**Kick-off: pneumatic parallel two-jaw gripper**

An automation brand that supplies builders of small assembly machines wants a long-stroke air gripper, made by us and sold under its name, at 20,000 a year. Its customers pick up parts of widely varying width and can't spare the space for a bigger gripper.

What it must do:
- Two fingers move together, 9 mm each (18 mm in all), driven both ways.
- At 0.5 MPa, each finger gives 66 N opening and 42 N closing, 20 mm beyond the front of the housing.
- It holds a 0.3 kg part by friction, runs at 120 cycles a minute and repeats within 0.01 mm.
- It works on filtered, unoiled air from 0.1 to 0.7 MPa. At 0.7 MPa it must survive gripping a fixed part that sits off centre.
- It works indoors, in clean, dry air, with no scheduled greasing.

Limits, without jaws or switches and at any finger position: 70 mm along the travel, 32 mm thick, 100 mm high, 300 g.

What it must fit, all with ISO metric threads:
- Brackets: M5 pairs on both broad faces, 30 mm apart and 36 mm above the base; on one narrow side, 18.6 mm apart and 43 mm up; and on the base, diagonally on 32 x 16.8 mm. The base also locates on a 21 mm spigot, 2.5 mm high, and a 4 mm pin.
- Jaws: a 10 H8 slot and two M4 screws 9 mm apart, the first 5 mm from the fingertip. Jaw seats are 16.3 mm apart when closed.
- Air: M5 fittings, both on one narrow side.
- Position switches: the 4 mm round and the square cylinder switches that customers already stock.

The brand's rating plate must not foul a bracket.

We have CNC machining, grinding, heat treatment and an assembly hall. Regular suppliers cover castings, forgings, pressings, mouldings, extrusions, sintered parts, springs, coatings and catalogue components.

---

**Finding 66 N in a thin body**

The force targets come first, because they set the cylinder. Holding 0.3 kg is easy by comparison: at a friction of 0.15, two fingers at 42 N hold 2 x 0.15 x 42 = 12.6 N against a weight of 2.9 N. The hard cases are 66 N opening at 0.5 MPa, and 0.7 MPa with an off-centre part, when one finger takes the whole piston.

One piston on the centre line keeps the fingers in step. I first consider a wedge on its rod. At 45 degrees and a friction of 0.12, a 20 mm piston leaves 157/2 / tan(45 + 6.8) = 62 N a finger, before any seal drag. A 35 degree wedge has the force, but needs 12.9 mm of piston stroke, and its loaded faces slide 15.7 mm each way. That is a lot of wear for grease that nobody renews.

Two bell cranks do better. Each turns on a 4 mm pivot, 14 mm from the centre line, with a slotted arm on a roller in the rod and a ball arm 12.8 mm long under the finger. For 9 mm of finger travel the lever swings asin(4.5/12.8) = 20.6 degrees to each side of upright, and the piston moves 2 x 14 x tan 20.6 = 10.5 mm. The pivot surface slides only 1.4 mm a stroke.

The force ratio is lowest at mid-stroke, 14/12.8 = 1.09, and rises to 1.33 at both ends. So I size the bore at mid-stroke:
- A 16 mm bore gives 100/2 x 1.09 = 55 N, which fails.
- A 20 mm bore gives 157/2 x 1.09 = 86 N opening. With a 10.9 mm rod it pulls 110 N, which gives 60 N closing.
- A 25 mm bore gives 245/2 x 1.09 = 134 N, twice the target, and loads every joint half as much again as a 20 mm one.

I take 20 mm. I let the piston run 0.3 mm past each end of its rated stroke, which is 0.22 mm at a finger, so that play in the joints doesn't eat the grip there.

**Keeping a finger square**

The part pushes on the finger 25 to 26 mm above the lever's ball, so the finger wants to tip. In a plain slide with a 20 mm foot, 66 N makes edge reactions of about 84 N each. Their friction takes 2 x 84 x 0.12 = 20 N of the 86, which leaves nothing for seals and joints. A plain slide also needs clearance, which works against 0.01 mm.

So each foot runs between two rows of five 3 mm balls in ground gothic arches. The balls travel half as far as the finger, 4.7 mm, and a 19.8 mm foot leaves the 15 mm row 4.8 mm of room. No cage is needed, just a thin plate on each end of the foot. Fully open, foot, plate and screw heads reach 30.8 mm from the centre, which sets the guide's length at 62 mm.

Now the worst case. At 0.7 MPa the piston pushes 220 N, and one finger alone at the end of travel sees 220 x 1.33 = 293 N without friction. With the balls bunched at 3 mm pitch, an end ball bears 293 x 26 x 6/180 x 1.41 = 360 N through its 45 degree contact. I estimate the static limit at 500 N on steel of 55 HRC. The 8 x 9.98 mm post is weakest at its lower M4 thread, where it sees 293 x 12/63.8 = 55 MPa. The guide is tipped by 7.6 N m over the body's edge, and its two far M3 bolts take about 100 N each.

The ball arm tapers, and its highest nominal stress is about 8.7 mm above the pivot, where it is 3.1 mm thick: 274 x 4.1/2.87 = 390 MPa. With the notch at its root I estimate 450 MPa there, against a pulsating fatigue limit of some 660 MPa. The prongs of the slotted arm take 220/cos 20.6 = 235 N from the roller, which is 235 x 1.75/1.3 = 316 MPa nominal. At the slot's root I estimate 530 MPa, the thinnest margin in the lever.

**One section for cylinder, switches and brackets**

The body is 42 x 27.6 x 58 mm in aluminium 6063-T6. Four round switch grooves and two square-switch slots run along it, undercut behind narrow mouths. Milling those in 20,000 blocks makes no sense, so the section is extruded, sawn, bored and milled. The thinnest wall round the cylinder is 1.06 mm, from the cap's seat to a round groove, and 0.7 x 10.5/1.06 = 7 MPa of hoop stress is no issue. The middle of each broad face lies 0.3 mm low, so the 0.1 mm polyester rating label stays clear of a bracket.

Hard anodising gives bore and piston a running surface, with no wear ring. The rod seal sits in a wall left between bore and lever pocket. The customer's 21 mm spigot recess continues upward as the seat of the cap, behind a standard retaining ring. Two M5 ports lead through 2 mm drillings into the two ends of the cylinder, and neither lies in the working path of the piston seal. The lower one opens the fingers. There is no wiring in the gripper. A rubber magnet on the piston serves the optional switches.

The piston is turned from 6061-T6, with its fork and flats milled. A urethane bumper ends the opening stroke and a boss landing on the cap ends the closing stroke.

Levers, fingers, guide and shafts are 420 stainless, hardened. The levers (40,000 a year) are small and shaped all over, so they are metal injection moulded, and only bore, slot and ball are ground. The fingers are investment cast and ground where balls, jaws and levers touch. The guide is a straight channel, so it is milled from flat bar and ground after hardening. The shafts are cut from wire in a header and ground centreless. The ball stoppers are stamped from 304 strip. I buy the balls, needle roller, three NBR seals, retaining ring, pins and screws.

**Putting it together and taking it apart**

The rod seal goes in first, then the complete piston from the base, held by flats on its boss so that the fork lies along the pocket. Cap and ring follow and give the piston a stop. Each lever enters through the open side of the pocket until its slot takes the roller. Its shaft goes in from the front to a shoulder, and a set screw from the top locks it. The fingers and balls are loaded into the guide on the bench. The guide then drops over the lever balls and onto two pins, one in a hole and one in a slot, and four bolts close it. Whatever slides or rolls is greased on the way. For service, a 3.5 mm hole behind each shaft lets a punch push it out.

**Where it stands against the brief**

- Travel: met, 9 mm a finger with 0.22 mm spare at each end.
- Force: to be tested. Before friction there are 86 N and 60 N at the weakest point; I expect about 72 N and 46 N after it.
- 0.3 kg: to be tested with the closing force; at 42 N there is a factor of about 4 on the weight.
- 120 cycles a minute: to be tested. The piston averages only 42 mm/s.
- 0.01 mm: to be tested. The post bends about 0.002 mm at 66 N, and the load holds the joint play to one side.
- 0.1 MPa: not met as drawn; to be tested once the bumper is changed, and tight even then. The piston pulls 22 N, and I expect the seals to need 12 to 20 N to break away. With the fingers open, the flat bumper can shut the air out from all but the piston's 1.5 mm rim. That leaves 9 N, so the bumper's face needs air grooves, which aren't in the model yet.
- 0.7 MPa off centre: to be tested. The sums above leave a margin everywhere, but only 660/530 = 1.25 at the root of the lever's slot.
- No greasing: to be tested for life.
- Size: met, 62 x 27.6 x 89.5 mm of the 70 x 32 x 100 allowed, open or closed. Mass: met, 270 g of 300.
- Brackets, jaws, fittings and rating plate: met. The M5 pairs are 30, 18.6 and 32 x 16.8 mm apart, the recess is 3 mm deep for the 2.5 mm spigot, the fingers are 9.98 mm wide with seats 16.3 mm apart, both ports are on the left side, and the plate lies 0.2 mm below a bracket.
- Switches: the round ones fit their 4.2 mm grooves; the fit of the square ones and the signal of both are to be tested.
- 20,000 a year: not shown yet. The processes suit it, but machine hours and suppliers' capacity have to be worked out.

Some weak spots remain. The guide has no seal, so this gripper is for clean air only. The grip goes when the pressure goes. A part could then fall on someone. That stays open: the buyer must say whether check valves at the ports are to hold the air in, and instructions that warn machine builders to keep people clear of it have yet to be written. The wall between the retaining ring's groove and the round switch grooves is only 0.6 mm, though it lies outside the pressure chamber and the ring's 244 N at 0.7 MPa puts only 8 MPa on the groove's flank. At full opening the levers' tips stop 0.46 mm below the guide, the rod's end 0.54 mm below it and the floor of the rod's fork 0.49 mm from the levers, less what the bumper gives, so the bumper is of hard urethane, 95 Shore A. At 0.7 MPa the piston's 220 N presses on it with 1.8 MPa, which at a modulus of some 40 MPa takes about 0.09 mm off its 2 mm. The blow at the end of a fast stroke adds to that. How much must be worked out before release; if it uses up the clearances, the levers' tips and the rod's end must be shortened and the fork deepened.

design.py (build123d, millimetres) builds the pieces and their assembly, and ends with product, the parts list, where each made piece names the folder of its shop programs. Its other words: bodies: what moves as one, the first standing still; joins: how the copies of a body hold; joints: a tree, each at 0 in the pose drawn; flexible: thin and springy; stops: copies that meet at the end of a range; loops: pins that close a linkage; order: each copy with the way it comes from, and how far; show: about six seconds of the product at work; along: threaded on before the wire is fixed; yearly: how many are made in a year; spec: the ratings, loads, sizes and flows of such a product; drives: what moves each axis; tools: tool points with their payload.

FILE: design.py
"""Long-stroke parallel air gripper, bore 20, stroke 18, double acting, drawn closed."""

import math

from build123d import *


# Metric coarse threads: pitch and tap drill
PITCH = {2: 0.4, 3: 0.5, 4: 0.7, 5: 0.8}
CORE = {2: 1.6, 3: 2.5, 4: 3.3, 5: 4.2}
DRILL_POINT = 140
MOUTH, SMALL_MOUTH = 0.3, 0.15  # lead-in chamfers of holes
REAM_STOCK, REAM_CLEAR = 0.2, 0.6  # a blind reamed hole is drilled so much smaller and deeper
LEAD_ANGLE = 30  # lead-in cones that a seal passes
LEAD = math.tan(math.radians(LEAD_ANGLE))
HARD_COAT = 0.025  # hard anodising; half of it grows outward, so that it closes a bore by this much

# Body extrusion
BODY_W, BODY_T, BODY_H, BODY_R = 42, 27.6, 58, 1
LAND_DROP, LEDGE_X, LIP_R = 0.3, 8.9, 0.2  # the centre land, and a ledge outside each groove, lie below the mounting faces
GROOVE_X, GROOVE_Y, GROOVE_D, GROOVE_MOUTH = 7.1, 11.7, 4.2, 3  # for 4 mm round cylinder switches
SLOT_FLOOR, SLOT_STEP, SLOT_W, SLOT_MOUTH, SLOT_R = 12, 16.5, 6.2, 5, 0.25  # side slots for square switches
POCKET_W, POCKET_FLOOR, POCKET_EDGE = 10, 41.8, 0.3  # lever pocket
POCKET_LEAD, POCKET_LEAD_R = 0.5, 1  # round both side mouths, where the levers go in

# Cylinder
BORE_D, BORE_TOP, ROD_HOLE_D, ROD_LEAD = 20, 33, 11, 0.3
RECESS_D, RECESS_H, RECESS_LEAD = 21, 3, 0.4  # locating recess 21 H9, which is also the cap's seat
SEAT_D, SEAT_TOP = RECESS_D + 2 * HARD_COAT, 8.1  # as bored; the coat brings it to the middle of H9
RING_GROOVE_D, RING_GROOVE_W, RING_T = 22, 1.1, 1  # DIN 472, bore 21
RING_RAMP_D = 21.8  # a ramp on the groove's unloaded flank leads the cap's seal out of it
RELIEF_D, RELIEF_TOP = 20.6, 11.3  # the lower airway opens in here, clear of the piston's seal on its way in
ROD_SEAL_Z, ROD_GROOVE_D, ROD_GROOVE_W = 34, 15, 3.2  # JIS B 2401 groove P11

# Seals of NBR, drawn free
ROD_SEAL, ROD_LIP_GRIP = (11, ROD_GROOVE_D, 2.8), 0.25  # pneumatic U-packing: rod, groove and height; what each lip is bent by
PISTON_SEAL, CROWN_GRIP = (BORE_D, 14, 2.24), 0.15  # waisted pneumatic packing: bore, groove and width; its crown is squeezed 5 percent
CAP_SEAL = (18.5, 1.5)  # static O-ring, bore and cord: squeezed 18 percent

# Mounting faces and ports: ISO metric M5 x 0.8
MOUNT = 5
FACE_X, FACE_Z, FACE_CORE = 15, 36, 4.3  # the core passes M4 through bolts
BASE_HOLES, BASE_THREAD, BASE_DRILL = [(16, 8.4), (-16, -8.4)], 11.2, 13.5  # for 10 of screw
LOCATOR, LOCATOR_D, LOCATOR_DEPTH = (-16, 7.5), 4, 4  # for an ISO 2338 pin
SIDE_Y, SIDE_Z, SIDE_THREAD, SIDE_DRILL = 9.3, 43, 9.2, 11  # for 8 of screw
OPEN_PORT, CLOSE_PORT = (7.5, 10), (-7.5, 30)  # y and z on the left side
PORT_THREAD, PORT_DRILL, AIRWAY_D, AIRWAY_DEPTH = 5.5, 7.2, 2, 16

# Linkage
PIVOT_X, PIVOT_Z, PIVOT_D = 14, 49.5, 4
SHAFT_D, SHAFT_L, SHAFT_EDGE = 3.96, 26.6, 0.3
SHAFT_SEAT, PUSH_HOLE_D = 26.8, 3.5  # each shaft stops on a shoulder, and is pushed out from the back
FINGER_STROKE, CLOSED_GAP = 9, 16.3
LEVER_ARM = 12.8  # pivot to ball tip
SWING = math.degrees(math.asin(FINGER_STROKE / 2 / LEVER_ARM))  # to each side of upright
PISTON_STROKE = 2 * PIVOT_X * math.tan(math.radians(SWING))
ROLLER_Z = PIVOT_Z - PISTON_STROKE / 2
TIP_X = PIVOT_X - FINGER_STROKE / 2
TIP_Z = PIVOT_Z + LEVER_ARM * math.cos(math.radians(SWING))
OVERTRAVEL = 0.3  # of the piston past each end of the rated stroke, so that the fingers still grip there once all play is taken up
FULL_SWING = math.degrees(math.atan((PISTON_STROKE / 2 + OVERTRAVEL) / PIVOT_X))
FINGER_OVERTRAVEL = LEVER_ARM * math.sin(math.radians(FULL_SWING)) - FINGER_STROKE / 2

# Lever
HUB_D, HUB_W, BOSS_D, BOSS_W, HUB_DRAFT = 8, 5, 6.6, 9.6, 1
TIP_D, NECK_D, NECK_DROP, ARM_ROOT_D = 3.95, 2.6, 2.2, 4.4
ARM_ROOT_R, COLLAR_D = 1, 6.4  # the ball arm blends into a collar, level with the slotted arm's upper edge
FORK_T, FORK_OFFSET, FORK_END = 2.3, 0.2, 16  # set to one side, so that two equal levers pass
FORK_H, FORK_TAPER, FORK_TIP_H = 7, 12.8, 4.6
FORK_SLOT_W, FORK_SLOT_ROOT, FORK_R, FORK_LEAD = 3.04, 13.4, 0.4, 0.3

# Cap
CAP_D, CAP_T, CAP_LAND, CAP_GROOVE_D, CAP_EDGE = 20.92, 4.8, 1.2, 18.6, 0.3
CAP_NOSE, CAP_GROOVE_W = 0.8, 2
CAP_Z = RECESS_H + RING_T

# Piston, heights from its own underside
PISTON_Z = CAP_Z + CAP_T + OVERTRAVEL
PISTON_D, ROD_D, FLANGE_D, PISTON_EDGE = 19.9, 10.9, 19, 0.3
STOP_D, STOP_H = 10, 2  # lands on the cap and leaves the lower port open
STOP_FLATS = 8  # in line with the clevis: the piston is gripped and clocked by them as it goes in
PISTON_GROOVE_Z, PISTON_GROOVE_W, PISTON_GROOVE_D = 3.4, 2.5, PISTON_SEAL[1]
MAGNET_Z, MAGNET_GROOVE_W = 7.1, 2.6
MAGNET_T, MAGNET_ID, MAGNET_OD, MAGNET_SPLIT = 2.3, 14, 19.2, 1.2
BUMPER_T, BUMPER_ID, BUMPER_OD = 2, 10, 17
BUMPER_Z = BORE_TOP - PISTON_STROKE - OVERTRAVEL - BUMPER_T - PISTON_Z
ROLLER_D, ROLLER_L, ROLLER_HOLE_D, ROLLER_EDGE = 3, 9.8, 2.97, 0.2  # DIN 5402 needle roller; the rod hole's wall also keeps it in
CLEVIS_W, CLEVIS_DEPTH, ROD_END, ROD_NOSE = 5.6, 8.7, 2.4, 0.8  # with the bumper squeezed, the rod's end clears the guide and the clevis's floor the forks
CLEVIS_FLARE = 3.5  # from here outward the cheeks open, to lead the forks in
ROD_NECK_D, ROD_NECK_W = 10.1, 0.4  # keeps the edge of the clevis's floor inside the rod seal's lip
ROLLER_H = ROLLER_Z - PISTON_Z
PISTON_L = ROLLER_H + ROD_END
CLEVIS_Z = PISTON_L - CLEVIS_DEPTH

# Guide, heights from its underside
GUIDE_L, GUIDE_W, GUIDE_H = 62, 27.2, 9.5
GUIDE_END_R, GUIDE_CORNER_R, GUIDE_EDGE = 1, 0.6, 0.3
CHANNEL_W, CHANNEL_FLOOR, CHANNEL_R = 10.6, 2, 0.5
RACE_Y, RACE_Z = 4.8, 4.7  # centre of each row of balls: near the height of the levers' tips, and clear below the bolts' heads
BALL_D, BALL_COUNT = 3, 5  # in each row; balls are picked from graded lots to take up the play
ARCH_R, CONTACT_ANGLE = 1.6, 45
RACE_RELIEF_D, RACE_RELIEF = 1.5, 0.15  # a groove along each arch's root holds grease and keeps the balls on the flanks
WINDOW_L, WINDOW_W = 13.6, 5  # the levers reach through the floor
BOLT, BOLT_L, BOLT_X, BOLT_Y = 3, 12, 18, 9.7  # ISO 4762
BOLTS = [(x, y) for x in (-BOLT_X, BOLT_X) for y in (-BOLT_Y, BOLT_Y)]
BOLT_HOLE_D, BOLT_BORE_D, BOLT_BORE_DEPTH, BOLT_THREAD, BOLT_DRILL = 3.4, 6, 3.1, 6.6, 8
DOWEL_X, DOWEL_Y, DOWEL_D, DOWEL_L, DOWEL_SEAT_D, DOWEL_SEAT = 12, 9, 3, 6, 2.97, 3.5
DOWELS = [(x, DOWEL_Y) for x in (-DOWEL_X, DOWEL_X)]
DOWEL_HOLE_D, DOWEL_HOLE_DEPTH, DOWEL_SLOT_L = 3.02, 3, 1  # ground, with 0.015 of play: a hole locates the guide, and a slot in line with it clocks it
SET_SCREW, SET_SCREW_L, SET_SCREW_Y, SET_THREAD, SET_DRILL = 3, 5, -8, 8.2, 9.5  # ISO 4026
SET_SCREWS = [(x, SET_SCREW_Y) for x in (PIVOT_X, -PIVOT_X)]

# Finger: x from the gripper's centre when closed, heights from the guide's underside
POST_W, FINGER_TOP, TIP_R, ROOT_R, FINGER_EDGE = 8, 31.5, 0.8, 1, 0.3
FINGER_T = 9.98  # 10 0/-0.05, ground, for the 10 H8 slot of a jaw
FOOT_IN, FOOT_OUT, FOOT_BOTTOM, FOOT_TOP, FOOT_R = 1.1, 20.9, 2.3, 11, 0.6
POST_IN = CLOSED_GAP / 2
POST_X, POST_OUT = POST_IN + POST_W / 2, POST_IN + POST_W
JAW_THREAD, JAW_HOLES = 4, [FINGER_TOP - 5, FINGER_TOP - 14]  # ISO metric M4 x 0.7 for the jaws
SOCKET_D, SOCKET_DEPTH = 4, 4.5
MARK_D, MARK_Z, MARK_DEPTH = 3.5, 12, 0.3  # ejector pad

# Ball stopper
STOPPER_T, STOPPER_W, STOPPER_BOTTOM, STOPPER_TOP, STOPPER_R = 0.6, 9.8, 2.5, 10.4, 0.5
EAR_W, EAR_REACH, EAR_R, EAR_ROOT_R = 1.7, 6.1, 0.8, 0.3
STOPPER_SCREW, STOPPER_SCREW_L, STOPPER_SCREW_Y, STOPPER_SCREW_Z = 2, 3, 2, 8.3
STOPPER_HOLE_D, STOPPER_THREAD, STOPPER_DRILL = 2.2, 3.2, 4.2
SMALL_HEAD_D, SMALL_HEAD_RIM = 3, 0.1  # JCIS 10-70 countersunk head, type 1; its rim stands proud
SMALL_HEAD_H = SMALL_HEAD_RIM + (SMALL_HEAD_D - STOPPER_SCREW) / 2

# Label
LABEL_W, LABEL_H, LABEL_T, LABEL_R, LABEL_Z = 9, 35, 0.1, 1, 33.5

# Ratings
RATED_MPA, MOST_MPA, CYCLES_A_MINUTE, GRIP_POINT = 0.5, 0.7, 120, 20
OPENING_FORCE, CLOSING_FORCE = 66, 42

ON_BASE = (Align.CENTER, Align.CENTER, Align.MIN)


def hole(*steps, mouth=MOUTH, point=True):
    """The room of a hole that runs down from z = 0: a chamfered mouth, steps of (diameter, depth), a drill's point."""
    radius = steps[0][0] / 2
    outline, top = [(0, 0)] + [(radius + mouth, 0)] * (mouth > 0), mouth
    for diameter, depth in steps:
        outline += [(diameter / 2, -top), (diameter / 2, -depth)]
        top = depth
    cone = steps[-1][0] / 2 / math.tan(math.radians(DRILL_POINT / 2)) if point else 0
    with BuildPart() as room:
        with BuildSketch(Plane.XZ):
            Polygon(*outline, (0, -top - cone), align=None)
        revolve(axis=Axis.Z)
    return room.part


def tapped(size, thread_depth, drill_depth, mouth=MOUTH):
    return hole((size, thread_depth), (CORE[size], drill_depth), mouth=mouth)


def facing(normal, *points):
    """Places on a face that looks along normal."""
    return Locations(*[Plane(origin=point, z_dir=normal).location for point in points])


def round_corners(sketch, corners, radius):
    fillet([sketch.vertices().sort_by_distance((x, y, 0))[0] for x, y in corners], radius)


def body_section():
    with BuildSketch() as section:
        Rectangle(BODY_W, BODY_T)
        fillet(section.vertices(), BODY_R)
        with PolarLocations(BODY_T / 2 - LAND_DROP / 2, 2, 90):
            Trapezoid(2 * (LEDGE_X + LAND_DROP), LAND_DROP, 45, rotation=90, mode=Mode.SUBTRACT)
        with GridLocations(2 * GROOVE_X, BODY_T, 2, 2):
            Rectangle(GROOVE_MOUTH, BODY_T - 2 * GROOVE_Y, mode=Mode.SUBTRACT)
        with GridLocations(2 * GROOVE_X, 2 * GROOVE_Y, 2, 2):
            Circle(GROOVE_D / 2, mode=Mode.SUBTRACT)
        with GridLocations(SLOT_FLOOR + SLOT_STEP, 0, 2, 1):
            Rectangle(SLOT_STEP - SLOT_FLOOR, SLOT_W, mode=Mode.SUBTRACT)
        with GridLocations(BODY_W, 0, 2, 1):
            Rectangle(BODY_W - 2 * SLOT_STEP, SLOT_MOUTH, mode=Mode.SUBTRACT)
        lips = [v for v in section.vertices() if abs(v.X) < LEDGE_X - LIP_R and abs(v.Y) > BODY_T / 2 - 1.1 * LAND_DROP]
        fillet(lips, LIP_R)
        fillet([v for v in section.vertices() if abs(v.Y) < SLOT_W], SLOT_R)
    return section.sketch


def cylinder_outline():
    """Radius and height along the recess, the relief, the bore and the rod hole, from the base up."""
    seat, relief, bore, rod = SEAT_D / 2, RELIEF_D / 2, BORE_D / 2, ROD_HOLE_D / 2
    return [
        (seat + RECESS_LEAD, 0), (seat, RECESS_LEAD / LEAD), (seat, SEAT_TOP),
        (relief, SEAT_TOP + (seat - relief) / LEAD), (relief, RELIEF_TOP),
        (bore, RELIEF_TOP + (relief - bore) / LEAD), (bore, BORE_TOP),
        (rod + ROD_LEAD, BORE_TOP), (rod, BORE_TOP + ROD_LEAD / LEAD), (rod, BODY_H),
    ]


def ring_groove_outline():
    """Radius and height along the retaining ring's groove and the ramp behind it."""
    root, ramp, seat, top = RING_GROOVE_D / 2, RING_RAMP_D / 2, SEAT_D / 2, RECESS_H + RING_GROOVE_W
    return [(seat, RECESS_H), (root, RECESS_H), (root, top), (ramp, top), (seat, top + (ramp - seat) / LEAD)]


def make_body():
    section = body_section()
    base_thread = tapped(MOUNT, BASE_THREAD, BASE_DRILL)
    side_thread = tapped(MOUNT, SIDE_THREAD, SIDE_DRILL)
    face_thread = hole((MOUNT, BODY_T / 2), point=False)
    shaft_holes = {-1: hole((PIVOT_D, SHAFT_SEAT), point=False), 1: hole((PUSH_HOLE_D, BODY_T - SHAFT_SEAT), point=False)}
    locator = hole((LOCATOR_D, LOCATOR_DEPTH), (LOCATOR_D - REAM_STOCK, LOCATOR_DEPTH + REAM_CLEAR))
    port = tapped(MOUNT, PORT_THREAD, PORT_DRILL)
    airway = hole((AIRWAY_D, AIRWAY_DEPTH), mouth=0)
    bolt_thread = tapped(BOLT, BOLT_THREAD, BOLT_DRILL)
    set_thread = tapped(SET_SCREW, SET_THREAD, SET_DRILL)
    dowel_seat = hole((DOWEL_SEAT_D, DOWEL_SEAT), (DOWEL_D - REAM_STOCK, DOWEL_SEAT + REAM_CLEAR))
    with BuildPart() as body:
        extrude(section, BODY_H)
        # Lever pocket, open at both narrow sides
        with BuildSketch(Plane.YZ):
            with Locations((0, POCKET_FLOOR)):
                Rectangle(POCKET_W, BODY_H, align=(Align.CENTER, Align.MIN))
            with Locations((0, BODY_H)):
                RegularPolygon(POCKET_W / 2 + POCKET_EDGE, 4)
        extrude(amount=BODY_W / 2, both=True, mode=Mode.SUBTRACT)
        for side in (-1, 1):
            with BuildSketch(Plane((side * BODY_W / 2, 0, POCKET_FLOOR - POCKET_LEAD), (0, side, 0), (side, 0, 0))):
                RectangleRounded(POCKET_W + 2 * POCKET_LEAD, BODY_H, POCKET_LEAD_R, align=(Align.CENTER, Align.MIN))
            extrude(amount=-1.5 * POCKET_LEAD, taper=45, mode=Mode.SUBTRACT)
        # Cylinder with the grooves of the retaining ring and the rod seal
        with BuildSketch(Plane.XZ):
            Polygon((0, 0), *cylinder_outline(), (0, BODY_H), align=None)
            Polygon(*ring_groove_outline(), align=None)
            with Locations((0, ROD_SEAL_Z)):
                Rectangle(ROD_GROOVE_D / 2, ROD_GROOVE_W, align=Align.MIN)
        revolve(axis=Axis.Z, mode=Mode.SUBTRACT)
        # Base
        with facing((0, 0, -1), *[(x, y, 0) for x, y in BASE_HOLES]):
            add(base_thread, mode=Mode.SUBTRACT)
        with facing((0, 0, -1), (*LOCATOR, 0)):
            add(locator, mode=Mode.SUBTRACT)
        # Broad faces
        for side in (-1, 1):
            with facing((0, side, 0), *[(x, side * BODY_T / 2, FACE_Z) for x in (-FACE_X, FACE_X)]):
                add(face_thread, mode=Mode.SUBTRACT)
            with facing((0, side, 0), *[(x, side * BODY_T / 2, PIVOT_Z) for x in (-PIVOT_X, PIVOT_X)]):
                add(shaft_holes[side], mode=Mode.SUBTRACT)
        # Narrow sides: mounting threads on the right, air ports on the left
        with facing((1, 0, 0), *[(BODY_W / 2, y, SIDE_Z) for y in (-SIDE_Y, SIDE_Y)]):
            add(side_thread, mode=Mode.SUBTRACT)
        with facing((-1, 0, 0), (-BODY_W / 2, *OPEN_PORT), (-BODY_W / 2, *CLOSE_PORT)):
            add(port, mode=Mode.SUBTRACT)
            add(airway, mode=Mode.SUBTRACT)
        # Top
        with Locations((0, 0, BODY_H)):
            with Locations(*BOLTS):
                add(bolt_thread, mode=Mode.SUBTRACT)
            with Locations(*SET_SCREWS):
                add(set_thread, mode=Mode.SUBTRACT)
            with Locations(*DOWELS):
                add(dowel_seat, mode=Mode.SUBTRACT)
    return body.part


def piston_outline():
    """Radius and height along the piston and its rod, without the grooves, from the underside up."""
    head, flange, rod, edge = PISTON_D / 2, FLANGE_D / 2, ROD_D / 2, PISTON_EDGE
    return [
        (STOP_D / 2 - edge, 0), (STOP_D / 2, edge), (STOP_D / 2, STOP_H),
        (head - edge, STOP_H), (head, STOP_H + edge), (head, MAGNET_Z + MAGNET_GROOVE_W / 3),
        (flange, MAGNET_Z + 2 * MAGNET_GROOVE_W / 3), (flange, BUMPER_Z - edge), (flange - edge, BUMPER_Z),
        (rod, BUMPER_Z), (rod, PISTON_L - ROD_NOSE), (rod - ROD_NOSE * LEAD, PISTON_L),
    ]


def neck_outline():
    """Radius and height along the rod's neck at the floor of the clevis, from below."""
    rod, neck = ROD_D / 2, ROD_NECK_D / 2
    cone = (rod - neck) / LEAD
    return [(rod, CLEVIS_Z - cone), (neck, CLEVIS_Z), (neck, CLEVIS_Z + ROD_NECK_W), (rod, CLEVIS_Z + ROD_NECK_W + cone)]


PISTON_GROOVES = [  # height, width and root diameter
    (PISTON_GROOVE_Z, PISTON_GROOVE_W, PISTON_GROOVE_D),
    (MAGNET_Z, MAGNET_GROOVE_W, MAGNET_ID),
    (BUMPER_Z, BUMPER_T, BUMPER_ID),
]


def make_piston():
    roller_hole = hole((ROLLER_HOLE_D, ROD_D / 2), point=False)
    with BuildPart() as piston:
        with BuildSketch(Plane.XZ):
            Polygon((0, 0), *piston_outline(), (0, PISTON_L), align=None)
            for height, width, root in PISTON_GROOVES:
                with Locations((root / 2, height)):
                    Rectangle(PISTON_D, width, align=Align.MIN, mode=Mode.SUBTRACT)
            Polygon(*neck_outline(), align=None, mode=Mode.SUBTRACT)
        revolve(axis=Axis.Z)
        # Clevis, flared at both mouths
        with BuildSketch(Plane.XY.offset(CLEVIS_Z)):
            cheek = [(x, CLEVIS_W / 2 + (abs(x) - CLEVIS_FLARE) * LEAD) for x in (ROD_D, CLEVIS_FLARE, -CLEVIS_FLARE, -ROD_D)]
            Polygon(*cheek, *[(-x, -y) for x, y in cheek], align=None)
        extrude(amount=CLEVIS_DEPTH, mode=Mode.SUBTRACT)
        # Flats on the stop boss
        with GridLocations(0, STOP_FLATS + STOP_D, 1, 2):
            Box(STOP_D, STOP_D, STOP_H, align=ON_BASE, mode=Mode.SUBTRACT)
        for side in (-1, 1):
            with facing((0, side, 0), (0, side * ROD_D / 2, ROLLER_H)):
                add(roller_hole, mode=Mode.SUBTRACT)
    return piston.part


def make_magnet():
    """A split ring of ferrite-filled nitrile rubber, magnetised along its axis."""
    with BuildPart() as magnet:
        with BuildSketch():
            Circle(MAGNET_OD / 2)
            Circle(MAGNET_ID / 2, mode=Mode.SUBTRACT)
            Rectangle(MAGNET_OD, MAGNET_SPLIT, align=(Align.MIN, Align.CENTER), mode=Mode.SUBTRACT)
        extrude(amount=MAGNET_T)
    return magnet.part


def make_bumper():
    with BuildPart() as bumper:
        with BuildSketch():
            Circle(BUMPER_OD / 2)
            Circle(BUMPER_ID / 2, mode=Mode.SUBTRACT)
        extrude(amount=BUMPER_T)
    return bumper.part


def cap_outline():
    """Radius and height along the cap, without its groove, from the outer face in."""
    rim = CAP_D / 2
    return [(rim - CAP_EDGE, 0), (rim, CAP_EDGE), (rim, CAP_T - CAP_NOSE), (rim - CAP_NOSE * LEAD, CAP_T)]


def make_cap():
    with BuildPart() as cap:
        with BuildSketch(Plane.XZ):
            Polygon((0, 0), *cap_outline(), (0, CAP_T), align=None)
            with Locations((CAP_GROOVE_D / 2, CAP_LAND)):
                Rectangle(CAP_D, CAP_GROOVE_W, align=Align.MIN, mode=Mode.SUBTRACT)
        revolve(axis=Axis.Z)
    return cap.part


def make_lever(stock=0):
    """A bell crank about y: the ball arm points up, the slotted arm toward -x. Stock is left on what is ground."""
    draft = math.tan(math.radians(HUB_DRAFT))
    step, end = HUB_W / 2, BOSS_W / 2
    half_hub = [(HUB_D / 2 - step * draft, step), (BOSS_D / 2, step), (BOSS_D / 2 - (end - step) * draft, end), (0, end)]
    slot_w = FORK_SLOT_W - 2 * stock
    with BuildPart() as lever:
        with BuildSketch():
            Polygon(*[(r, -y) for r, y in reversed(half_hub)], (HUB_D / 2, 0), *half_hub, align=None)
        revolve(axis=Axis.Y)
        # Ball arm
        with BuildSketch(Plane.XZ) as arm:
            neck, root = LEVER_ARM - NECK_DROP, (ARM_ROOT_D / 2, FORK_H / 2)
            collar = [(0, PIVOT_D / 2), (COLLAR_D / 2, PIVOT_D / 2), (COLLAR_D / 2, FORK_H / 2)]
            Polygon(*collar, root, (NECK_D / 2, neck), (NECK_D / 2, LEVER_ARM), (0, LEVER_ARM), align=None)
            round_corners(arm, [root], ARM_ROOT_R)
        revolve(axis=Axis.Z)
        with Locations((0, 0, LEVER_ARM)):
            Sphere(TIP_D / 2 + stock)
        # Slotted arm
        with BuildSketch(Plane.XZ.offset(-FORK_OFFSET)) as fork:
            edge = [(0, FORK_H / 2), (-FORK_TAPER, FORK_H / 2), (-FORK_END, FORK_TIP_H / 2)]
            Polygon(*edge, *[(x, -z) for x, z in reversed(edge)], align=None)
            fillet(fork.vertices().group_by(Axis.X)[0], FORK_R)
            with Locations((-FORK_END, 0)):
                SlotCenterToCenter(2 * (FORK_END - FORK_SLOT_ROOT), slot_w, mode=Mode.SUBTRACT)
            chamfer(fork.vertices().group_by(Axis.X)[0].sort_by(Axis.Y)[1:3], FORK_LEAD)
        extrude(amount=-FORK_T)
        # Pivot bore
        with BuildSketch(Plane.XZ):
            Circle(PIVOT_D / 2 - stock)
        extrude(amount=BOSS_W, both=True, mode=Mode.SUBTRACT)
        chamfer([e for e in lever.edges().filter_by(GeomType.CIRCLE) if abs(e.radius - PIVOT_D / 2 + stock) < 0.01 and abs(e.arc_center.Y) > step], MOUTH)
    return lever.part


def pin(diameter, length, edge):
    with BuildPart() as rod:
        Cylinder(diameter / 2, length, align=ON_BASE)
        chamfer(rod.edges().filter_by(GeomType.CIRCLE), edge)
    return rod.part


def make_lever_shaft():
    return pin(SHAFT_D, SHAFT_L, SHAFT_EDGE)


def race_section(toward, stock=0):
    """Both gothic arches of the guide (toward = 1, roots outward) or of a finger (-1, roots inward). With stock, the relief is left out."""
    angle, shift = math.radians(CONTACT_ANGLE), ARCH_R - BALL_D / 2  # each flank's centre lies beyond the ball's, opposite its contact
    back, across, radius = shift * math.cos(angle), shift * math.sin(angle), ARCH_R - stock
    centre = RACE_Y - toward * back
    with BuildSketch(Plane.YZ) as races:
        for flank, mode in ((1, Mode.ADD), (-1, Mode.INTERSECT)):
            with Locations((centre, RACE_Z - flank * across)):
                Circle(radius, mode=mode)
        with Locations((centre - toward * radius / 2, RACE_Z)):
            Rectangle(radius, 2 * (radius - across))
        if not stock:
            with Locations((RACE_Y + toward * (BALL_D / 2 + RACE_RELIEF - RACE_RELIEF_D / 2), RACE_Z)):
                Circle(RACE_RELIEF_D / 2)
        mirror(about=Plane.YZ)
    return races.sketch


def make_guide():
    races = race_section(1)
    bolt_hole = hole((BOLT_BORE_D, BOLT_BORE_DEPTH), (BOLT_HOLE_D, GUIDE_H), mouth=SMALL_MOUTH, point=False)
    dowel_hole = hole((DOWEL_HOLE_D, DOWEL_HOLE_DEPTH), (DOWEL_D - REAM_STOCK, DOWEL_HOLE_DEPTH + REAM_CLEAR), point=False)
    with BuildPart() as guide:
        # Channel with a raceway along each wall
        with BuildSketch(Plane.YZ) as section:
            Rectangle(GUIDE_W, GUIDE_H, align=(Align.CENTER, Align.MIN))
            with Locations((0, CHANNEL_FLOOR)):
                RectangleRounded(CHANNEL_W, GUIDE_H, CHANNEL_R, align=(Align.CENTER, Align.MIN), mode=Mode.SUBTRACT)
            chamfer(section.vertices().group_by(Axis.Y)[0] + section.vertices().group_by(Axis.Y)[-1], GUIDE_EDGE)
        extrude(amount=GUIDE_L / 2, both=True)
        extrude(races, GUIDE_L / 2, both=True, mode=Mode.SUBTRACT)
        # Rounded ends
        with BuildSketch(Plane.XZ):
            RectangleRounded(GUIDE_L, GUIDE_H, GUIDE_END_R, align=(Align.CENTER, Align.MIN))
        extrude(amount=GUIDE_W, both=True, mode=Mode.INTERSECT)
        with BuildSketch():
            RectangleRounded(GUIDE_L, GUIDE_W, GUIDE_CORNER_R)
        extrude(amount=GUIDE_H, mode=Mode.INTERSECT)
        # Lever windows
        with BuildSketch():
            with GridLocations(2 * PIVOT_X, 0, 2, 1):
                SlotOverall(WINDOW_L, WINDOW_W)
        extrude(amount=CHANNEL_FLOOR, mode=Mode.SUBTRACT)
        with Locations((0, 0, GUIDE_H)):
            with Locations(*BOLTS):
                add(bolt_hole, mode=Mode.SUBTRACT)
        # Hole and slot for the parallel pins
        with facing((0, 0, -1), (-DOWEL_X, DOWEL_Y, 0)):
            add(dowel_hole, mode=Mode.SUBTRACT)
        for width, depth, taper in ((DOWEL_HOLE_D + 2 * MOUTH, MOUTH, 45), (DOWEL_HOLE_D, DOWEL_HOLE_DEPTH, 0), (DOWEL_D - REAM_STOCK, DOWEL_HOLE_DEPTH + REAM_CLEAR, 0)):
            with BuildSketch():
                with Locations((DOWEL_X, DOWEL_Y)):
                    SlotCenterToCenter(DOWEL_SLOT_L, width)
            extrude(amount=depth, taper=taper, mode=Mode.SUBTRACT)
    return guide.part


def finger_blank(stock=0):
    """The finger without its holes. Stock is left in the raceways."""
    races = race_section(-1, stock)
    with BuildPart() as blank:
        with BuildSketch(Plane.XZ) as tee:
            with Locations((FOOT_IN, FOOT_BOTTOM)):
                Rectangle(FOOT_OUT - FOOT_IN, FOOT_TOP - FOOT_BOTTOM, align=Align.MIN)
            with Locations((POST_IN, FOOT_TOP)):
                Rectangle(POST_W, FINGER_TOP - FOOT_TOP, align=Align.MIN)
            round_corners(tee, [(POST_IN, FINGER_TOP), (POST_OUT, FINGER_TOP)], TIP_R)
            round_corners(tee, [(POST_IN, FOOT_TOP), (POST_OUT, FOOT_TOP)], ROOT_R)
            round_corners(tee, [(FOOT_IN, FOOT_TOP), (FOOT_OUT, FOOT_TOP)], FOOT_R)
        extrude(amount=FINGER_T / 2, both=True)
        chamfer(blank.faces().filter_by(Axis.Y).edges(), FINGER_EDGE)
        extrude(races, FOOT_OUT, mode=Mode.SUBTRACT)
        with facing((0, -1, 0), (POST_X, -FINGER_T / 2, MARK_Z)):
            Cylinder(MARK_D / 2, 2 * MARK_DEPTH, mode=Mode.SUBTRACT)
    return blank.part


def make_finger():
    blank = finger_blank()
    jaw_thread = hole((JAW_THREAD, POST_W / 2), point=False)
    stopper_thread = tapped(STOPPER_SCREW, STOPPER_THREAD, STOPPER_DRILL, mouth=SMALL_MOUTH)
    socket = hole((SOCKET_D, SOCKET_DEPTH))
    with BuildPart() as finger:
        add(blank)
        for side, post, foot in ((-1, POST_IN, FOOT_IN), (1, POST_OUT, FOOT_OUT)):
            with facing((side, 0, 0), *[(post, 0, z) for z in JAW_HOLES]):
                add(jaw_thread, mode=Mode.SUBTRACT)
            with facing((side, 0, 0), *[(foot, y, STOPPER_SCREW_Z) for y in (-STOPPER_SCREW_Y, STOPPER_SCREW_Y)]):
                add(stopper_thread, mode=Mode.SUBTRACT)
        with facing((0, 0, -1), (TIP_X, 0, FOOT_BOTTOM)):
            add(socket, mode=Mode.SUBTRACT)
    return finger.part


def stopper_corners():
    """Corners with their radii, across the foot's end; an ear reaches into each raceway of the guide."""
    side, low, high = STOPPER_W / 2, RACE_Z - EAR_W / 2, RACE_Z + EAR_W / 2
    right = [
        (side, STOPPER_BOTTOM, STOPPER_R), (side, low, EAR_ROOT_R), (EAR_REACH, low, EAR_R),
        (EAR_REACH, high, EAR_R), (side, high, EAR_ROOT_R), (side, STOPPER_TOP, STOPPER_R),
    ]
    return right + [(-x, y, radius) for x, y, radius in reversed(right)]


def make_stopper():
    with BuildPart() as stopper:
        with BuildSketch() as plate:
            Polygon(*[(x, y) for x, y, _ in stopper_corners()], align=None)
            for x, y, radius in stopper_corners():
                round_corners(plate, [(x, y)], radius)
        extrude(amount=STOPPER_T)
        with Locations(*[(y, STOPPER_SCREW_Z, STOPPER_T) for y in (-STOPPER_SCREW_Y, STOPPER_SCREW_Y)]):
            CounterSinkHole(STOPPER_HOLE_D / 2, SMALL_HEAD_D / 2, counter_sink_angle=90)
    return stopper.part


def make_label():
    with BuildPart() as label:
        with BuildSketch():
            RectangleRounded(LABEL_W, LABEL_H, LABEL_R)
        extrude(amount=LABEL_T)
    return label.part


# Bought parts


def make_o_ring(bore, cord):
    with BuildPart() as ring:
        Torus((bore + cord) / 2, cord / 2)
    return ring.part


def make_rod_seal():
    """A U-packing: z = 0 is its heel, and its lips point down toward the pressure."""
    rod, groove, height = ROD_SEAL
    heel, lip, lip_back, hollow_w, hollow_depth = 1.8, 0.5, 0.3, 0.7, 1.7
    middle, reach = (rod + groove) / 4, (groove - rod) / 4 + ROD_LIP_GRIP
    half = [(heel / 2, 0), (heel / 2, hollow_depth - height), (reach, lip_back - height), (reach - lip, -height), (hollow_w / 2, hollow_depth - height)]
    with BuildPart() as seal:
        with BuildSketch(Plane.XZ):
            Polygon(*[(middle - r, z) for r, z in half], *[(middle + r, z) for r, z in reversed(half)], align=None)
        revolve(axis=Axis.Z)
    return seal.part


def make_piston_seal():
    """A double-acting packing: a rounded crown and a foot, with a thin waist between them that gives and holds grease."""
    bore, groove, width = PISTON_SEAL
    lobe_h, waist = 1.3, 0.8
    inner, outer = groove / 2, bore / 2 + CROWN_GRIP
    with BuildPart() as seal:
        with BuildSketch(Plane.XZ):
            with Locations((inner, 0)):
                RectangleRounded(lobe_h, width, lobe_h / 3, align=(Align.MIN, Align.CENTER))
                Rectangle(outer - inner - lobe_h / 2, waist, align=(Align.MIN, Align.CENTER))
            with Locations((outer - lobe_h / 2, 0)):
                Ellipse(lobe_h / 2, width / 2)
        revolve(axis=Axis.Z)
    return seal.part


def make_retaining_ring():
    """DIN 472, 21 x 1, as it sits in its groove."""
    back, narrow, lug_d, eye_d, gap, lug_angle = 2.4, 1.4, 3.8, 2, 4.2, 27
    outer = RING_GROOVE_D / 2
    with BuildPart() as ring:
        with BuildSketch():
            Circle(outer)
            with Locations(((back - narrow) / 2, 0)):
                Circle(outer - (back + narrow) / 2, mode=Mode.SUBTRACT)
            with PolarLocations(outer - lug_d / 2 - 0.4, 2, -lug_angle, 4 * lug_angle):
                Circle(lug_d / 2)
                Circle(eye_d / 2, mode=Mode.SUBTRACT)
            Rectangle(RING_GROOVE_D, gap, align=(Align.MIN, Align.CENTER), mode=Mode.SUBTRACT)
        extrude(amount=RING_T)
    return ring.part


def make_needle_roller():
    return pin(ROLLER_D, ROLLER_L, ROLLER_EDGE)


def make_parallel_pin():
    return pin(DOWEL_D, DOWEL_L, MOUTH)


def make_guide_bolt():
    """ISO 4762, M3."""
    head_d, head_h, key, key_depth = 5.5, 3, 2.5, 1.65
    with BuildPart() as bolt:
        Cylinder(head_d / 2, head_h, align=ON_BASE)
        chamfer(bolt.edges().sort_by(Axis.Z)[-1], 0.25)
        with Locations((0, 0, -BOLT_L)):
            Cylinder(BOLT / 2, BOLT_L, align=ON_BASE)
        chamfer(bolt.edges().sort_by(Axis.Z)[0], 0.35)
        with BuildSketch(Plane.XY.offset(head_h)):
            RegularPolygon(key / 2, 6, major_radius=False)
        extrude(amount=-key_depth, mode=Mode.SUBTRACT)
    return bolt.part


def make_set_screw():
    """ISO 4026, M3."""
    key, key_depth = 1.5, 2
    with BuildPart() as screw:
        with Locations((0, 0, -SET_SCREW_L)):
            Cylinder(SET_SCREW / 2, SET_SCREW_L, align=ON_BASE)
        chamfer(screw.edges().sort_by(Axis.Z)[0], 0.35)
        with BuildSketch():
            RegularPolygon(key / 2, 6, major_radius=False)
        extrude(amount=-key_depth, mode=Mode.SUBTRACT)
    return screw.part


def make_stopper_screw():
    """JCIS 10-70, M2, countersunk, with a number 0 cross recess; z = 0 is the top of the head."""
    cross_l, cross_w, cross_depth, tip = 1.8, 0.4, 0.6, 0.2
    head, shank = SMALL_HEAD_D / 2, STOPPER_SCREW / 2
    with BuildPart() as screw:
        with BuildSketch(Plane.XZ):
            Polygon(
                (0, 0), (head, 0), (head, -SMALL_HEAD_RIM), (shank, -SMALL_HEAD_H),
                (shank, tip - STOPPER_SCREW_L), (shank - tip, -STOPPER_SCREW_L), (0, -STOPPER_SCREW_L), align=None,
            )
        revolve(axis=Axis.Z)
        with BuildSketch():
            Rectangle(cross_l, cross_w)
            Rectangle(cross_w, cross_l)
        extrude(amount=-cross_depth, mode=Mode.SUBTRACT)
    return screw.part


def make_ball():
    with BuildPart() as ball:
        Sphere(BALL_D / 2)
    return ball.part

# The left half is the right half turned about z
HALVES = [Rot(0, 0, 0), Rot(0, 0, 180)]
GUIDE_AT = Pos(0, 0, BODY_H)
# The rows have no cage; between the stoppers they have 4.8 of room to roll back by half the finger's travel
BALL_GAP = (FOOT_OUT - FOOT_IN - BALL_COUNT * BALL_D) / (BALL_COUNT + 1)
BALL_XS = [FOOT_OUT + BALL_D / 2 - (k + 1) * (BALL_D + BALL_GAP) for k in range(BALL_COUNT)]
FOOT_ENDS = [Plane((FOOT_IN, 0, BODY_H), (0, -1, 0), (-1, 0, 0)).location, Plane((FOOT_OUT, 0, BODY_H), (0, 1, 0), (1, 0, 0)).location]

if __name__ == "__main__":
    lever, lever_shaft, finger, stopper = make_lever(), make_lever_shaft(), make_finger(), make_stopper()
    guide_bolt, set_screw, stopper_screw, ball = make_guide_bolt(), make_set_screw(), make_stopper_screw(), make_ball()
    dowel = make_parallel_pin()
    assembly = Compound(children=[
        Location() * make_body(),  # Body-1
        Pos(0, 0, ROD_SEAL_Z + ROD_GROOVE_W) * make_rod_seal(),  # Rod seal-1
        Pos(0, 0, PISTON_Z) * make_piston(),  # Piston-1
        Pos(0, 0, PISTON_Z + PISTON_GROOVE_Z + PISTON_GROOVE_W / 2) * make_piston_seal(),  # Piston seal-1
        Pos(0, 0, PISTON_Z + MAGNET_Z) * make_magnet(),  # Magnet-1
        Pos(0, 0, PISTON_Z + BUMPER_Z) * make_bumper(),  # Bumper-1
        Location((0, ROLLER_L / 2, ROLLER_Z), (90, 0, 0)) * make_needle_roller(),  # Needle roller-1
        Pos(0, 0, CAP_Z) * make_cap(),  # Cap-1
        Pos(0, 0, CAP_Z + CAP_LAND + CAP_GROOVE_W / 2) * make_o_ring(*CAP_SEAL),  # Cap seal-1
        Pos(0, 0, RECESS_H) * make_retaining_ring(),  # Retaining ring-1
        *[half * Location((PIVOT_X, 0, PIVOT_Z), (0, -SWING, 0)) * lever for half in HALVES],  # Lever
        *[Location((x, SHAFT_SEAT - BODY_T / 2, PIVOT_Z), (90, 0, 0)) * lever_shaft for x in (PIVOT_X, -PIVOT_X)],  # Lever shaft
        *[Pos(x, y, PIVOT_Z + SHAFT_D / 2 + SET_SCREW_L) * set_screw for x, y in SET_SCREWS],  # Set screw
        *[Pos(x, y, BODY_H - DOWEL_SEAT) * dowel for x, y in DOWELS],  # Parallel pin
        GUIDE_AT * make_guide(),  # Guide-1
        *[GUIDE_AT * Pos(x, y, GUIDE_H - BOLT_BORE_DEPTH) * guide_bolt for x, y in BOLTS],  # Guide bolt
        *[half * GUIDE_AT * finger for half in HALVES],  # Finger
        *[half * GUIDE_AT * Pos(x, y, RACE_Z) * ball for half in HALVES for y in (-RACE_Y, RACE_Y) for x in BALL_XS],  # Ball
        *[half * end * stopper for half in HALVES for end in FOOT_ENDS],  # Stopper
        *[half * end * Pos(y, STOPPER_SCREW_Z, STOPPER_T + SMALL_HEAD_RIM) * stopper_screw for half in HALVES for end in FOOT_ENDS for y in (-STOPPER_SCREW_Y, STOPPER_SCREW_Y)],  # Stopper screw
        Location((0, LAND_DROP - BODY_T / 2, LABEL_Z), (90, 0, 0)) * make_label(),  # Label-1
    ])


def copies(name, first, count):
    return [f"{name}-{k}" for k in range(first, first + count)]


SIDES = [("right", 1, 0), ("left", -1, 1)]  # name, way along x, count of halves before it
SLOT_WAY = (math.cos(math.radians(SWING)), math.sin(math.radians(SWING)))
PUSH, PULL = (math.pi * (BORE_D**2 - rod**2) / 4 for rod in (0, ROD_D))  # newtons for each MPa, opening and closing


def finger_steps(side, way, n):
    """A finger gets its inner stopper, slides into the guide, takes its balls and is shut by the outer stopper."""
    outward, inward = [way, 0, 0], [-way, 0, 0]
    return [
        {"group": f"{side} finger", "steps": [
            {"put": [f"Finger-{n + 1}"]},
            {"put": [f"Stopper-{2 * n + 1}"], "from": inward, "travel": 10},
            {"put": copies("Stopper screw", 4 * n + 1, 2), "from": inward, "travel": 10},
        ]},
        {"put": [f"@{side} finger"], "from": outward, "travel": 35},
        *[{"put": [f"Ball-{2 * BALL_COUNT * n + k + row}" for row in (0, BALL_COUNT)], "from": outward, "travel": 30} for k in range(BALL_COUNT, 0, -1)],
        {"put": [f"Stopper-{2 * n + 2}"], "from": outward, "travel": 15},
        {"put": copies("Stopper screw", 4 * n + 3, 2), "from": outward, "travel": 18},
    ]


def lever_steps(side, way, n):
    """One hand holds the lever by its ball arm while the other pushes the shaft to its shoulder; the set screw then locks it."""
    return [
        {"put": [f"Lever-{n + 1}"], "from": [way * SLOT_WAY[0], 0, SLOT_WAY[1]], "travel": 28},
        {"put": [f"Lever shaft-{n + 1}"], "from": [0, -1, 0], "travel": 30},
        {"put": [f"Set screw-{n + 1}"], "from": [0, 0, 1], "travel": 10},
    ]


# Bore, rod, seals, pivots, forks, sockets and raceways are greased for life as they go together: lithium mineral-oil grease, NLGI 2.
# Supply: filtered air, 0.1 to 0.7 MPa, from an outside 5/2 valve. The lower port opens the fingers, the upper one closes them.
# There are no electrics: switches that read the piston's magnet are an option, and none is fitted.
product = {
    "name": "Parallel air gripper, long stroke, bore 20",
    "yearly": 20000,
    "pieces": {
        "Body": {"folder": "body", "material": "aluminium 6063-T6", "finish": "#e9e9e2 anodised aluminium"},
        "Piston": {"folder": "piston", "material": "aluminium 6061-T6", "finish": "anodised aluminium"},
        "Cap": {"folder": "cap", "material": "aluminium 6061-T6", "finish": "anodised aluminium"},
        "Magnet": {"folder": "magnet", "material": "rubber NBR", "finish": "brown rubber"},  # ferrite-filled and magnetised
        "Bumper": {"folder": "bumper", "material": "TPU", "finish": "#d8c98a plastic"},
        "Lever": {"folder": "lever", "material": "stainless steel 420", "finish": "steel"},
        "Lever shaft": {"folder": "lever_shaft", "material": "stainless steel 420", "finish": "dark grey steel"},
        "Guide": {"folder": "guide", "material": "stainless steel 420", "finish": "#a6a498 steel"},
        "Finger": {"folder": "finger", "material": "stainless steel 420", "finish": "#908b86 steel"},
        "Stopper": {"folder": "stopper", "material": "stainless steel 304", "finish": "stainless steel"},
        "Label": {"folder": "label", "material": "PET", "finish": "#c4c4c8 plastic"},
        "Rod seal": {"bought": "pneumatic rod lip seal, U-packing MYA {} x {} x {}".format(*ROD_SEAL), "material": "rubber NBR", "finish": "black rubber", "grams": 0.2},
        "Piston seal": {"bought": "pneumatic piston seal, low-friction packing PSD {} x {} x {}".format(*PISTON_SEAL), "material": "rubber NBR", "finish": "black rubber", "grams": 0.3},
        "Cap seal": {"bought": "ORING {}x{}".format(*CAP_SEAL), "material": "rubber NBR"},
        "Needle roller": {"bought": f"needle roller DIN 5402 {ROLLER_D} x {ROLLER_L}", "material": "bearing steel 100Cr6", "finish": "steel", "grams": 0.5},
        "Retaining ring": {"bought": f"internal circlip DIN 472 {RECESS_D} x {RING_T}", "material": "spring steel", "finish": "blackened steel", "grams": 1, "flexible": True},  # phosphated
        "Set screw": {"bought": f"ISO4026 M{SET_SCREW}x{SET_SCREW_L}"},
        "Parallel pin": {"bought": f"ISO2338 {DOWEL_D}x{DOWEL_L}"},
        "Guide bolt": {"bought": f"ISO4762 M{BOLT}x{BOLT_L}"},
        "Ball": {"bought": f"BALL {BALL_D}"},
        "Stopper screw": {
            "bought": f"cross recess countersunk precision screw JCIS 10-70 M{STOPPER_SCREW}x{STOPPER_SCREW_L}",
            "material": "stainless steel 304", "finish": "stainless steel", "grams": 0.1,
            "threads": [{"male": True, "d": STOPPER_SCREW, "pitch": PITCH[STOPPER_SCREW], "from": [0, 0, -SMALL_HEAD_H], "to": [0, 0, -STOPPER_SCREW_L]}],
        },
    },
    "bodies": {
        "frame": ["Body-1"],
        "piston": ["Piston-1", "Piston seal-1", "Magnet-1", "Bumper-1", "Needle roller-1"],
        **{f"{side} lever": [f"Lever-{n + 1}"] for side, way, n in SIDES},
        **{f"{side} finger": [f"Finger-{n + 1}", *copies("Stopper", 2 * n + 1, 2), *copies("Stopper screw", 4 * n + 1, 4), *copies("Ball", 2 * BALL_COUNT * n + 1, 2 * BALL_COUNT)] for side, way, n in SIDES},
    },
    # Set screws, guide bolts and stopper screws go in with threadlocker, which is not listed as a join
    "joins": [
        ["Needle roller-1", "Piston-1", "press"],
        ["Parallel pin-1", "Body-1", "press"],
        ["Parallel pin-2", "Body-1", "press"],
        ["Label-1", "Body-1", "glue"],
    ],
    "joints": [
        {"name": "piston", "type": "slide", "on": "frame", "moves": "piston", "at": [0, 0, BORE_TOP], "axis": [0, 0, 1], "range": [-OVERTRAVEL, PISTON_STROKE + OVERTRAVEL]},
        *[{"name": f"{side} lever", "type": "hinge", "on": "frame", "moves": f"{side} lever", "at": [way * PIVOT_X, 0, PIVOT_Z], "axis": [0, way, 0], "range": [SWING - FULL_SWING, SWING + FULL_SWING]} for side, way, n in SIDES],
        *[{"name": f"{side} finger", "type": "slide", "on": "frame", "moves": f"{side} finger", "at": [way * POST_X, 0, BODY_H + RACE_Z], "axis": [way, 0, 0], "range": [-FINGER_OVERTRAVEL, FINGER_STROKE + FINGER_OVERTRAVEL]} for side, way, n in SIDES],
    ],
    "loops": [
        *[{"type": "slot", "between": [f"{side} lever", "piston"], "at": [0, 0, ROLLER_Z], "axis": [0, 1, 0], "along": [way * SLOT_WAY[0], 0, SLOT_WAY[1]]} for side, way, n in SIDES],
        *[{"type": "slot", "between": [f"{side} finger", f"{side} lever"], "at": [way * TIP_X, 0, TIP_Z], "axis": [0, 1, 0], "along": [0, 0, 1]} for side, way, n in SIDES],
    ],
    "stops": [
        {"joint": "piston", "at": -OVERTRAVEL, "between": ["Piston-1", "Cap-1"]},
        {"joint": "piston", "at": PISTON_STROKE + OVERTRAVEL, "between": ["Bumper-1", "Body-1"]},
    ],
    # The ratings are the cylinder's push at 0.5 and 0.7 MPa; its pull, which closes the fingers, is 110 and 155 N
    "drives": [{
        "joint": "piston", "by": ["Body-1", "Piston-1"], "rated": round(PUSH * RATED_MPA), "peak": round(PUSH * MOST_MPA),
        "speed": round(2 * PISTON_STROKE * CYCLES_A_MINUTE / 60), "brake": False,
    }],
    "tools": [{"on": "Finger-1", "at": [POST_IN, 0, BODY_H + GUIDE_H + GRIP_POINT], "payload_kg": 0.3}],
    "order": [
        {"put": ["Body-1"]},
        {"put": ["Rod seal-1"], "from": [0, 0, -1], "travel": 40},  # folded to pass the rod hole
        {"group": "piston", "steps": [
            {"put": ["Piston-1"]},
            {"put": ["Piston seal-1"], "from": [0, 0, -1], "travel": 10},
            {"put": ["Magnet-1"], "from": [0, 0, 1], "travel": 35},  # opened at its split to pass the flange
            {"put": ["Bumper-1"], "from": [0, 0, 1], "travel": 30},
            {"put": ["Needle roller-1"], "from": [0, -1, 0], "travel": 14},
        ]},
        {"put": ["@piston"], "from": [0, 0, -1], "travel": 52},  # held by its flats, so that the clevis lies along the pocket; the seals keep it so
        {"group": "cap", "steps": [{"put": ["Cap-1"]}, {"put": ["Cap seal-1"], "from": [0, 0, 1], "travel": 6}]},
        {"put": ["@cap"], "from": [0, 0, -1], "travel": 12},
        {"put": ["Retaining ring-1"], "from": [0, 0, -1], "travel": 8},  # squeezed with pliers
        *[step for side in SIDES for step in lever_steps(*side)],
        {"put": copies("Parallel pin", 1, 2), "from": [0, 0, 1], "travel": 8},
        {"group": "guide", "steps": [{"put": ["Guide-1"]}, *[step for side in SIDES for step in finger_steps(*side)]]},
        {"put": ["@guide"], "from": [0, 0, 1], "travel": 15},
        {"put": copies("Guide bolt", 1, 4), "from": [0, 0, 1], "travel": 18},
        {"put": ["Label-1"], "from": [0, -1, 0], "travel": 5},
    ],
    "show": [
        {"move": {"piston": PISTON_STROKE}, "seconds": 1.2},
        {"move": {"piston": PISTON_STROKE / 3}, "seconds": 0.9},
        {"move": {"piston": PISTON_STROKE}, "seconds": 0.9},
        {"move": {"piston": 0}, "seconds": 1.2},
        {"move": {"piston": PISTON_STROKE}, "seconds": 0.9},
        {"move": {"piston": 0}, "seconds": 0.9},
    ],
    "spec": {
        "size": [GUIDE_L, BODY_T, BODY_H + FINGER_TOP],
        "grams": 270,
        "mates": [["Body-1", f"M{MOUNT}"], ["Finger-1", f"M{JAW_THREAD}"], ["Finger-2", f"M{JAW_THREAD}"]],
        # Both fingers work at once, so each is listed with half of the piston's force
        "work": [
            {"drive": "piston", "by": "fluid", "out": f"{side} finger", "travel": FINGER_STROKE, "newtons": force, "rated": round(area * RATED_MPA / 2, 1)}
            for side, way, n in SIDES for force, area in ((OPENING_FORCE, PUSH), (CLOSING_FORCE, PULL))
        ],
        "loads": [
            {"in": "Body-1", "bar": 10 * MOST_MPA},
            *[
                {"on": f"Finger-{n + 1}", "newtons": round(force * MOST_MPA / RATED_MPA), "way": [push * way, 0, 0], "at": [way * face, 0, BODY_H + GUIDE_H + GRIP_POINT]}
                for side, way, n in SIDES for force, push, face in ((OPENING_FORCE, -1, POST_OUT), (CLOSING_FORCE, 1, POST_IN))
            ],
        ],
        "flows": [
            {"of": "air", "bar": 10 * MOST_MPA, "in": [1 - BODY_W / 2, *OPEN_PORT], "out": [(STOP_D + BORE_D) / 4, 0, PISTON_Z + STOP_H / 2], "bore": 1.5},
            {"of": "air", "bar": 10 * MOST_MPA, "in": [1 - BODY_W / 2, *CLOSE_PORT], "out": [(ROD_D + BORE_D) / 4, 0, CLOSE_PORT[1]], "bore": 1.5},
        ],
    },
}
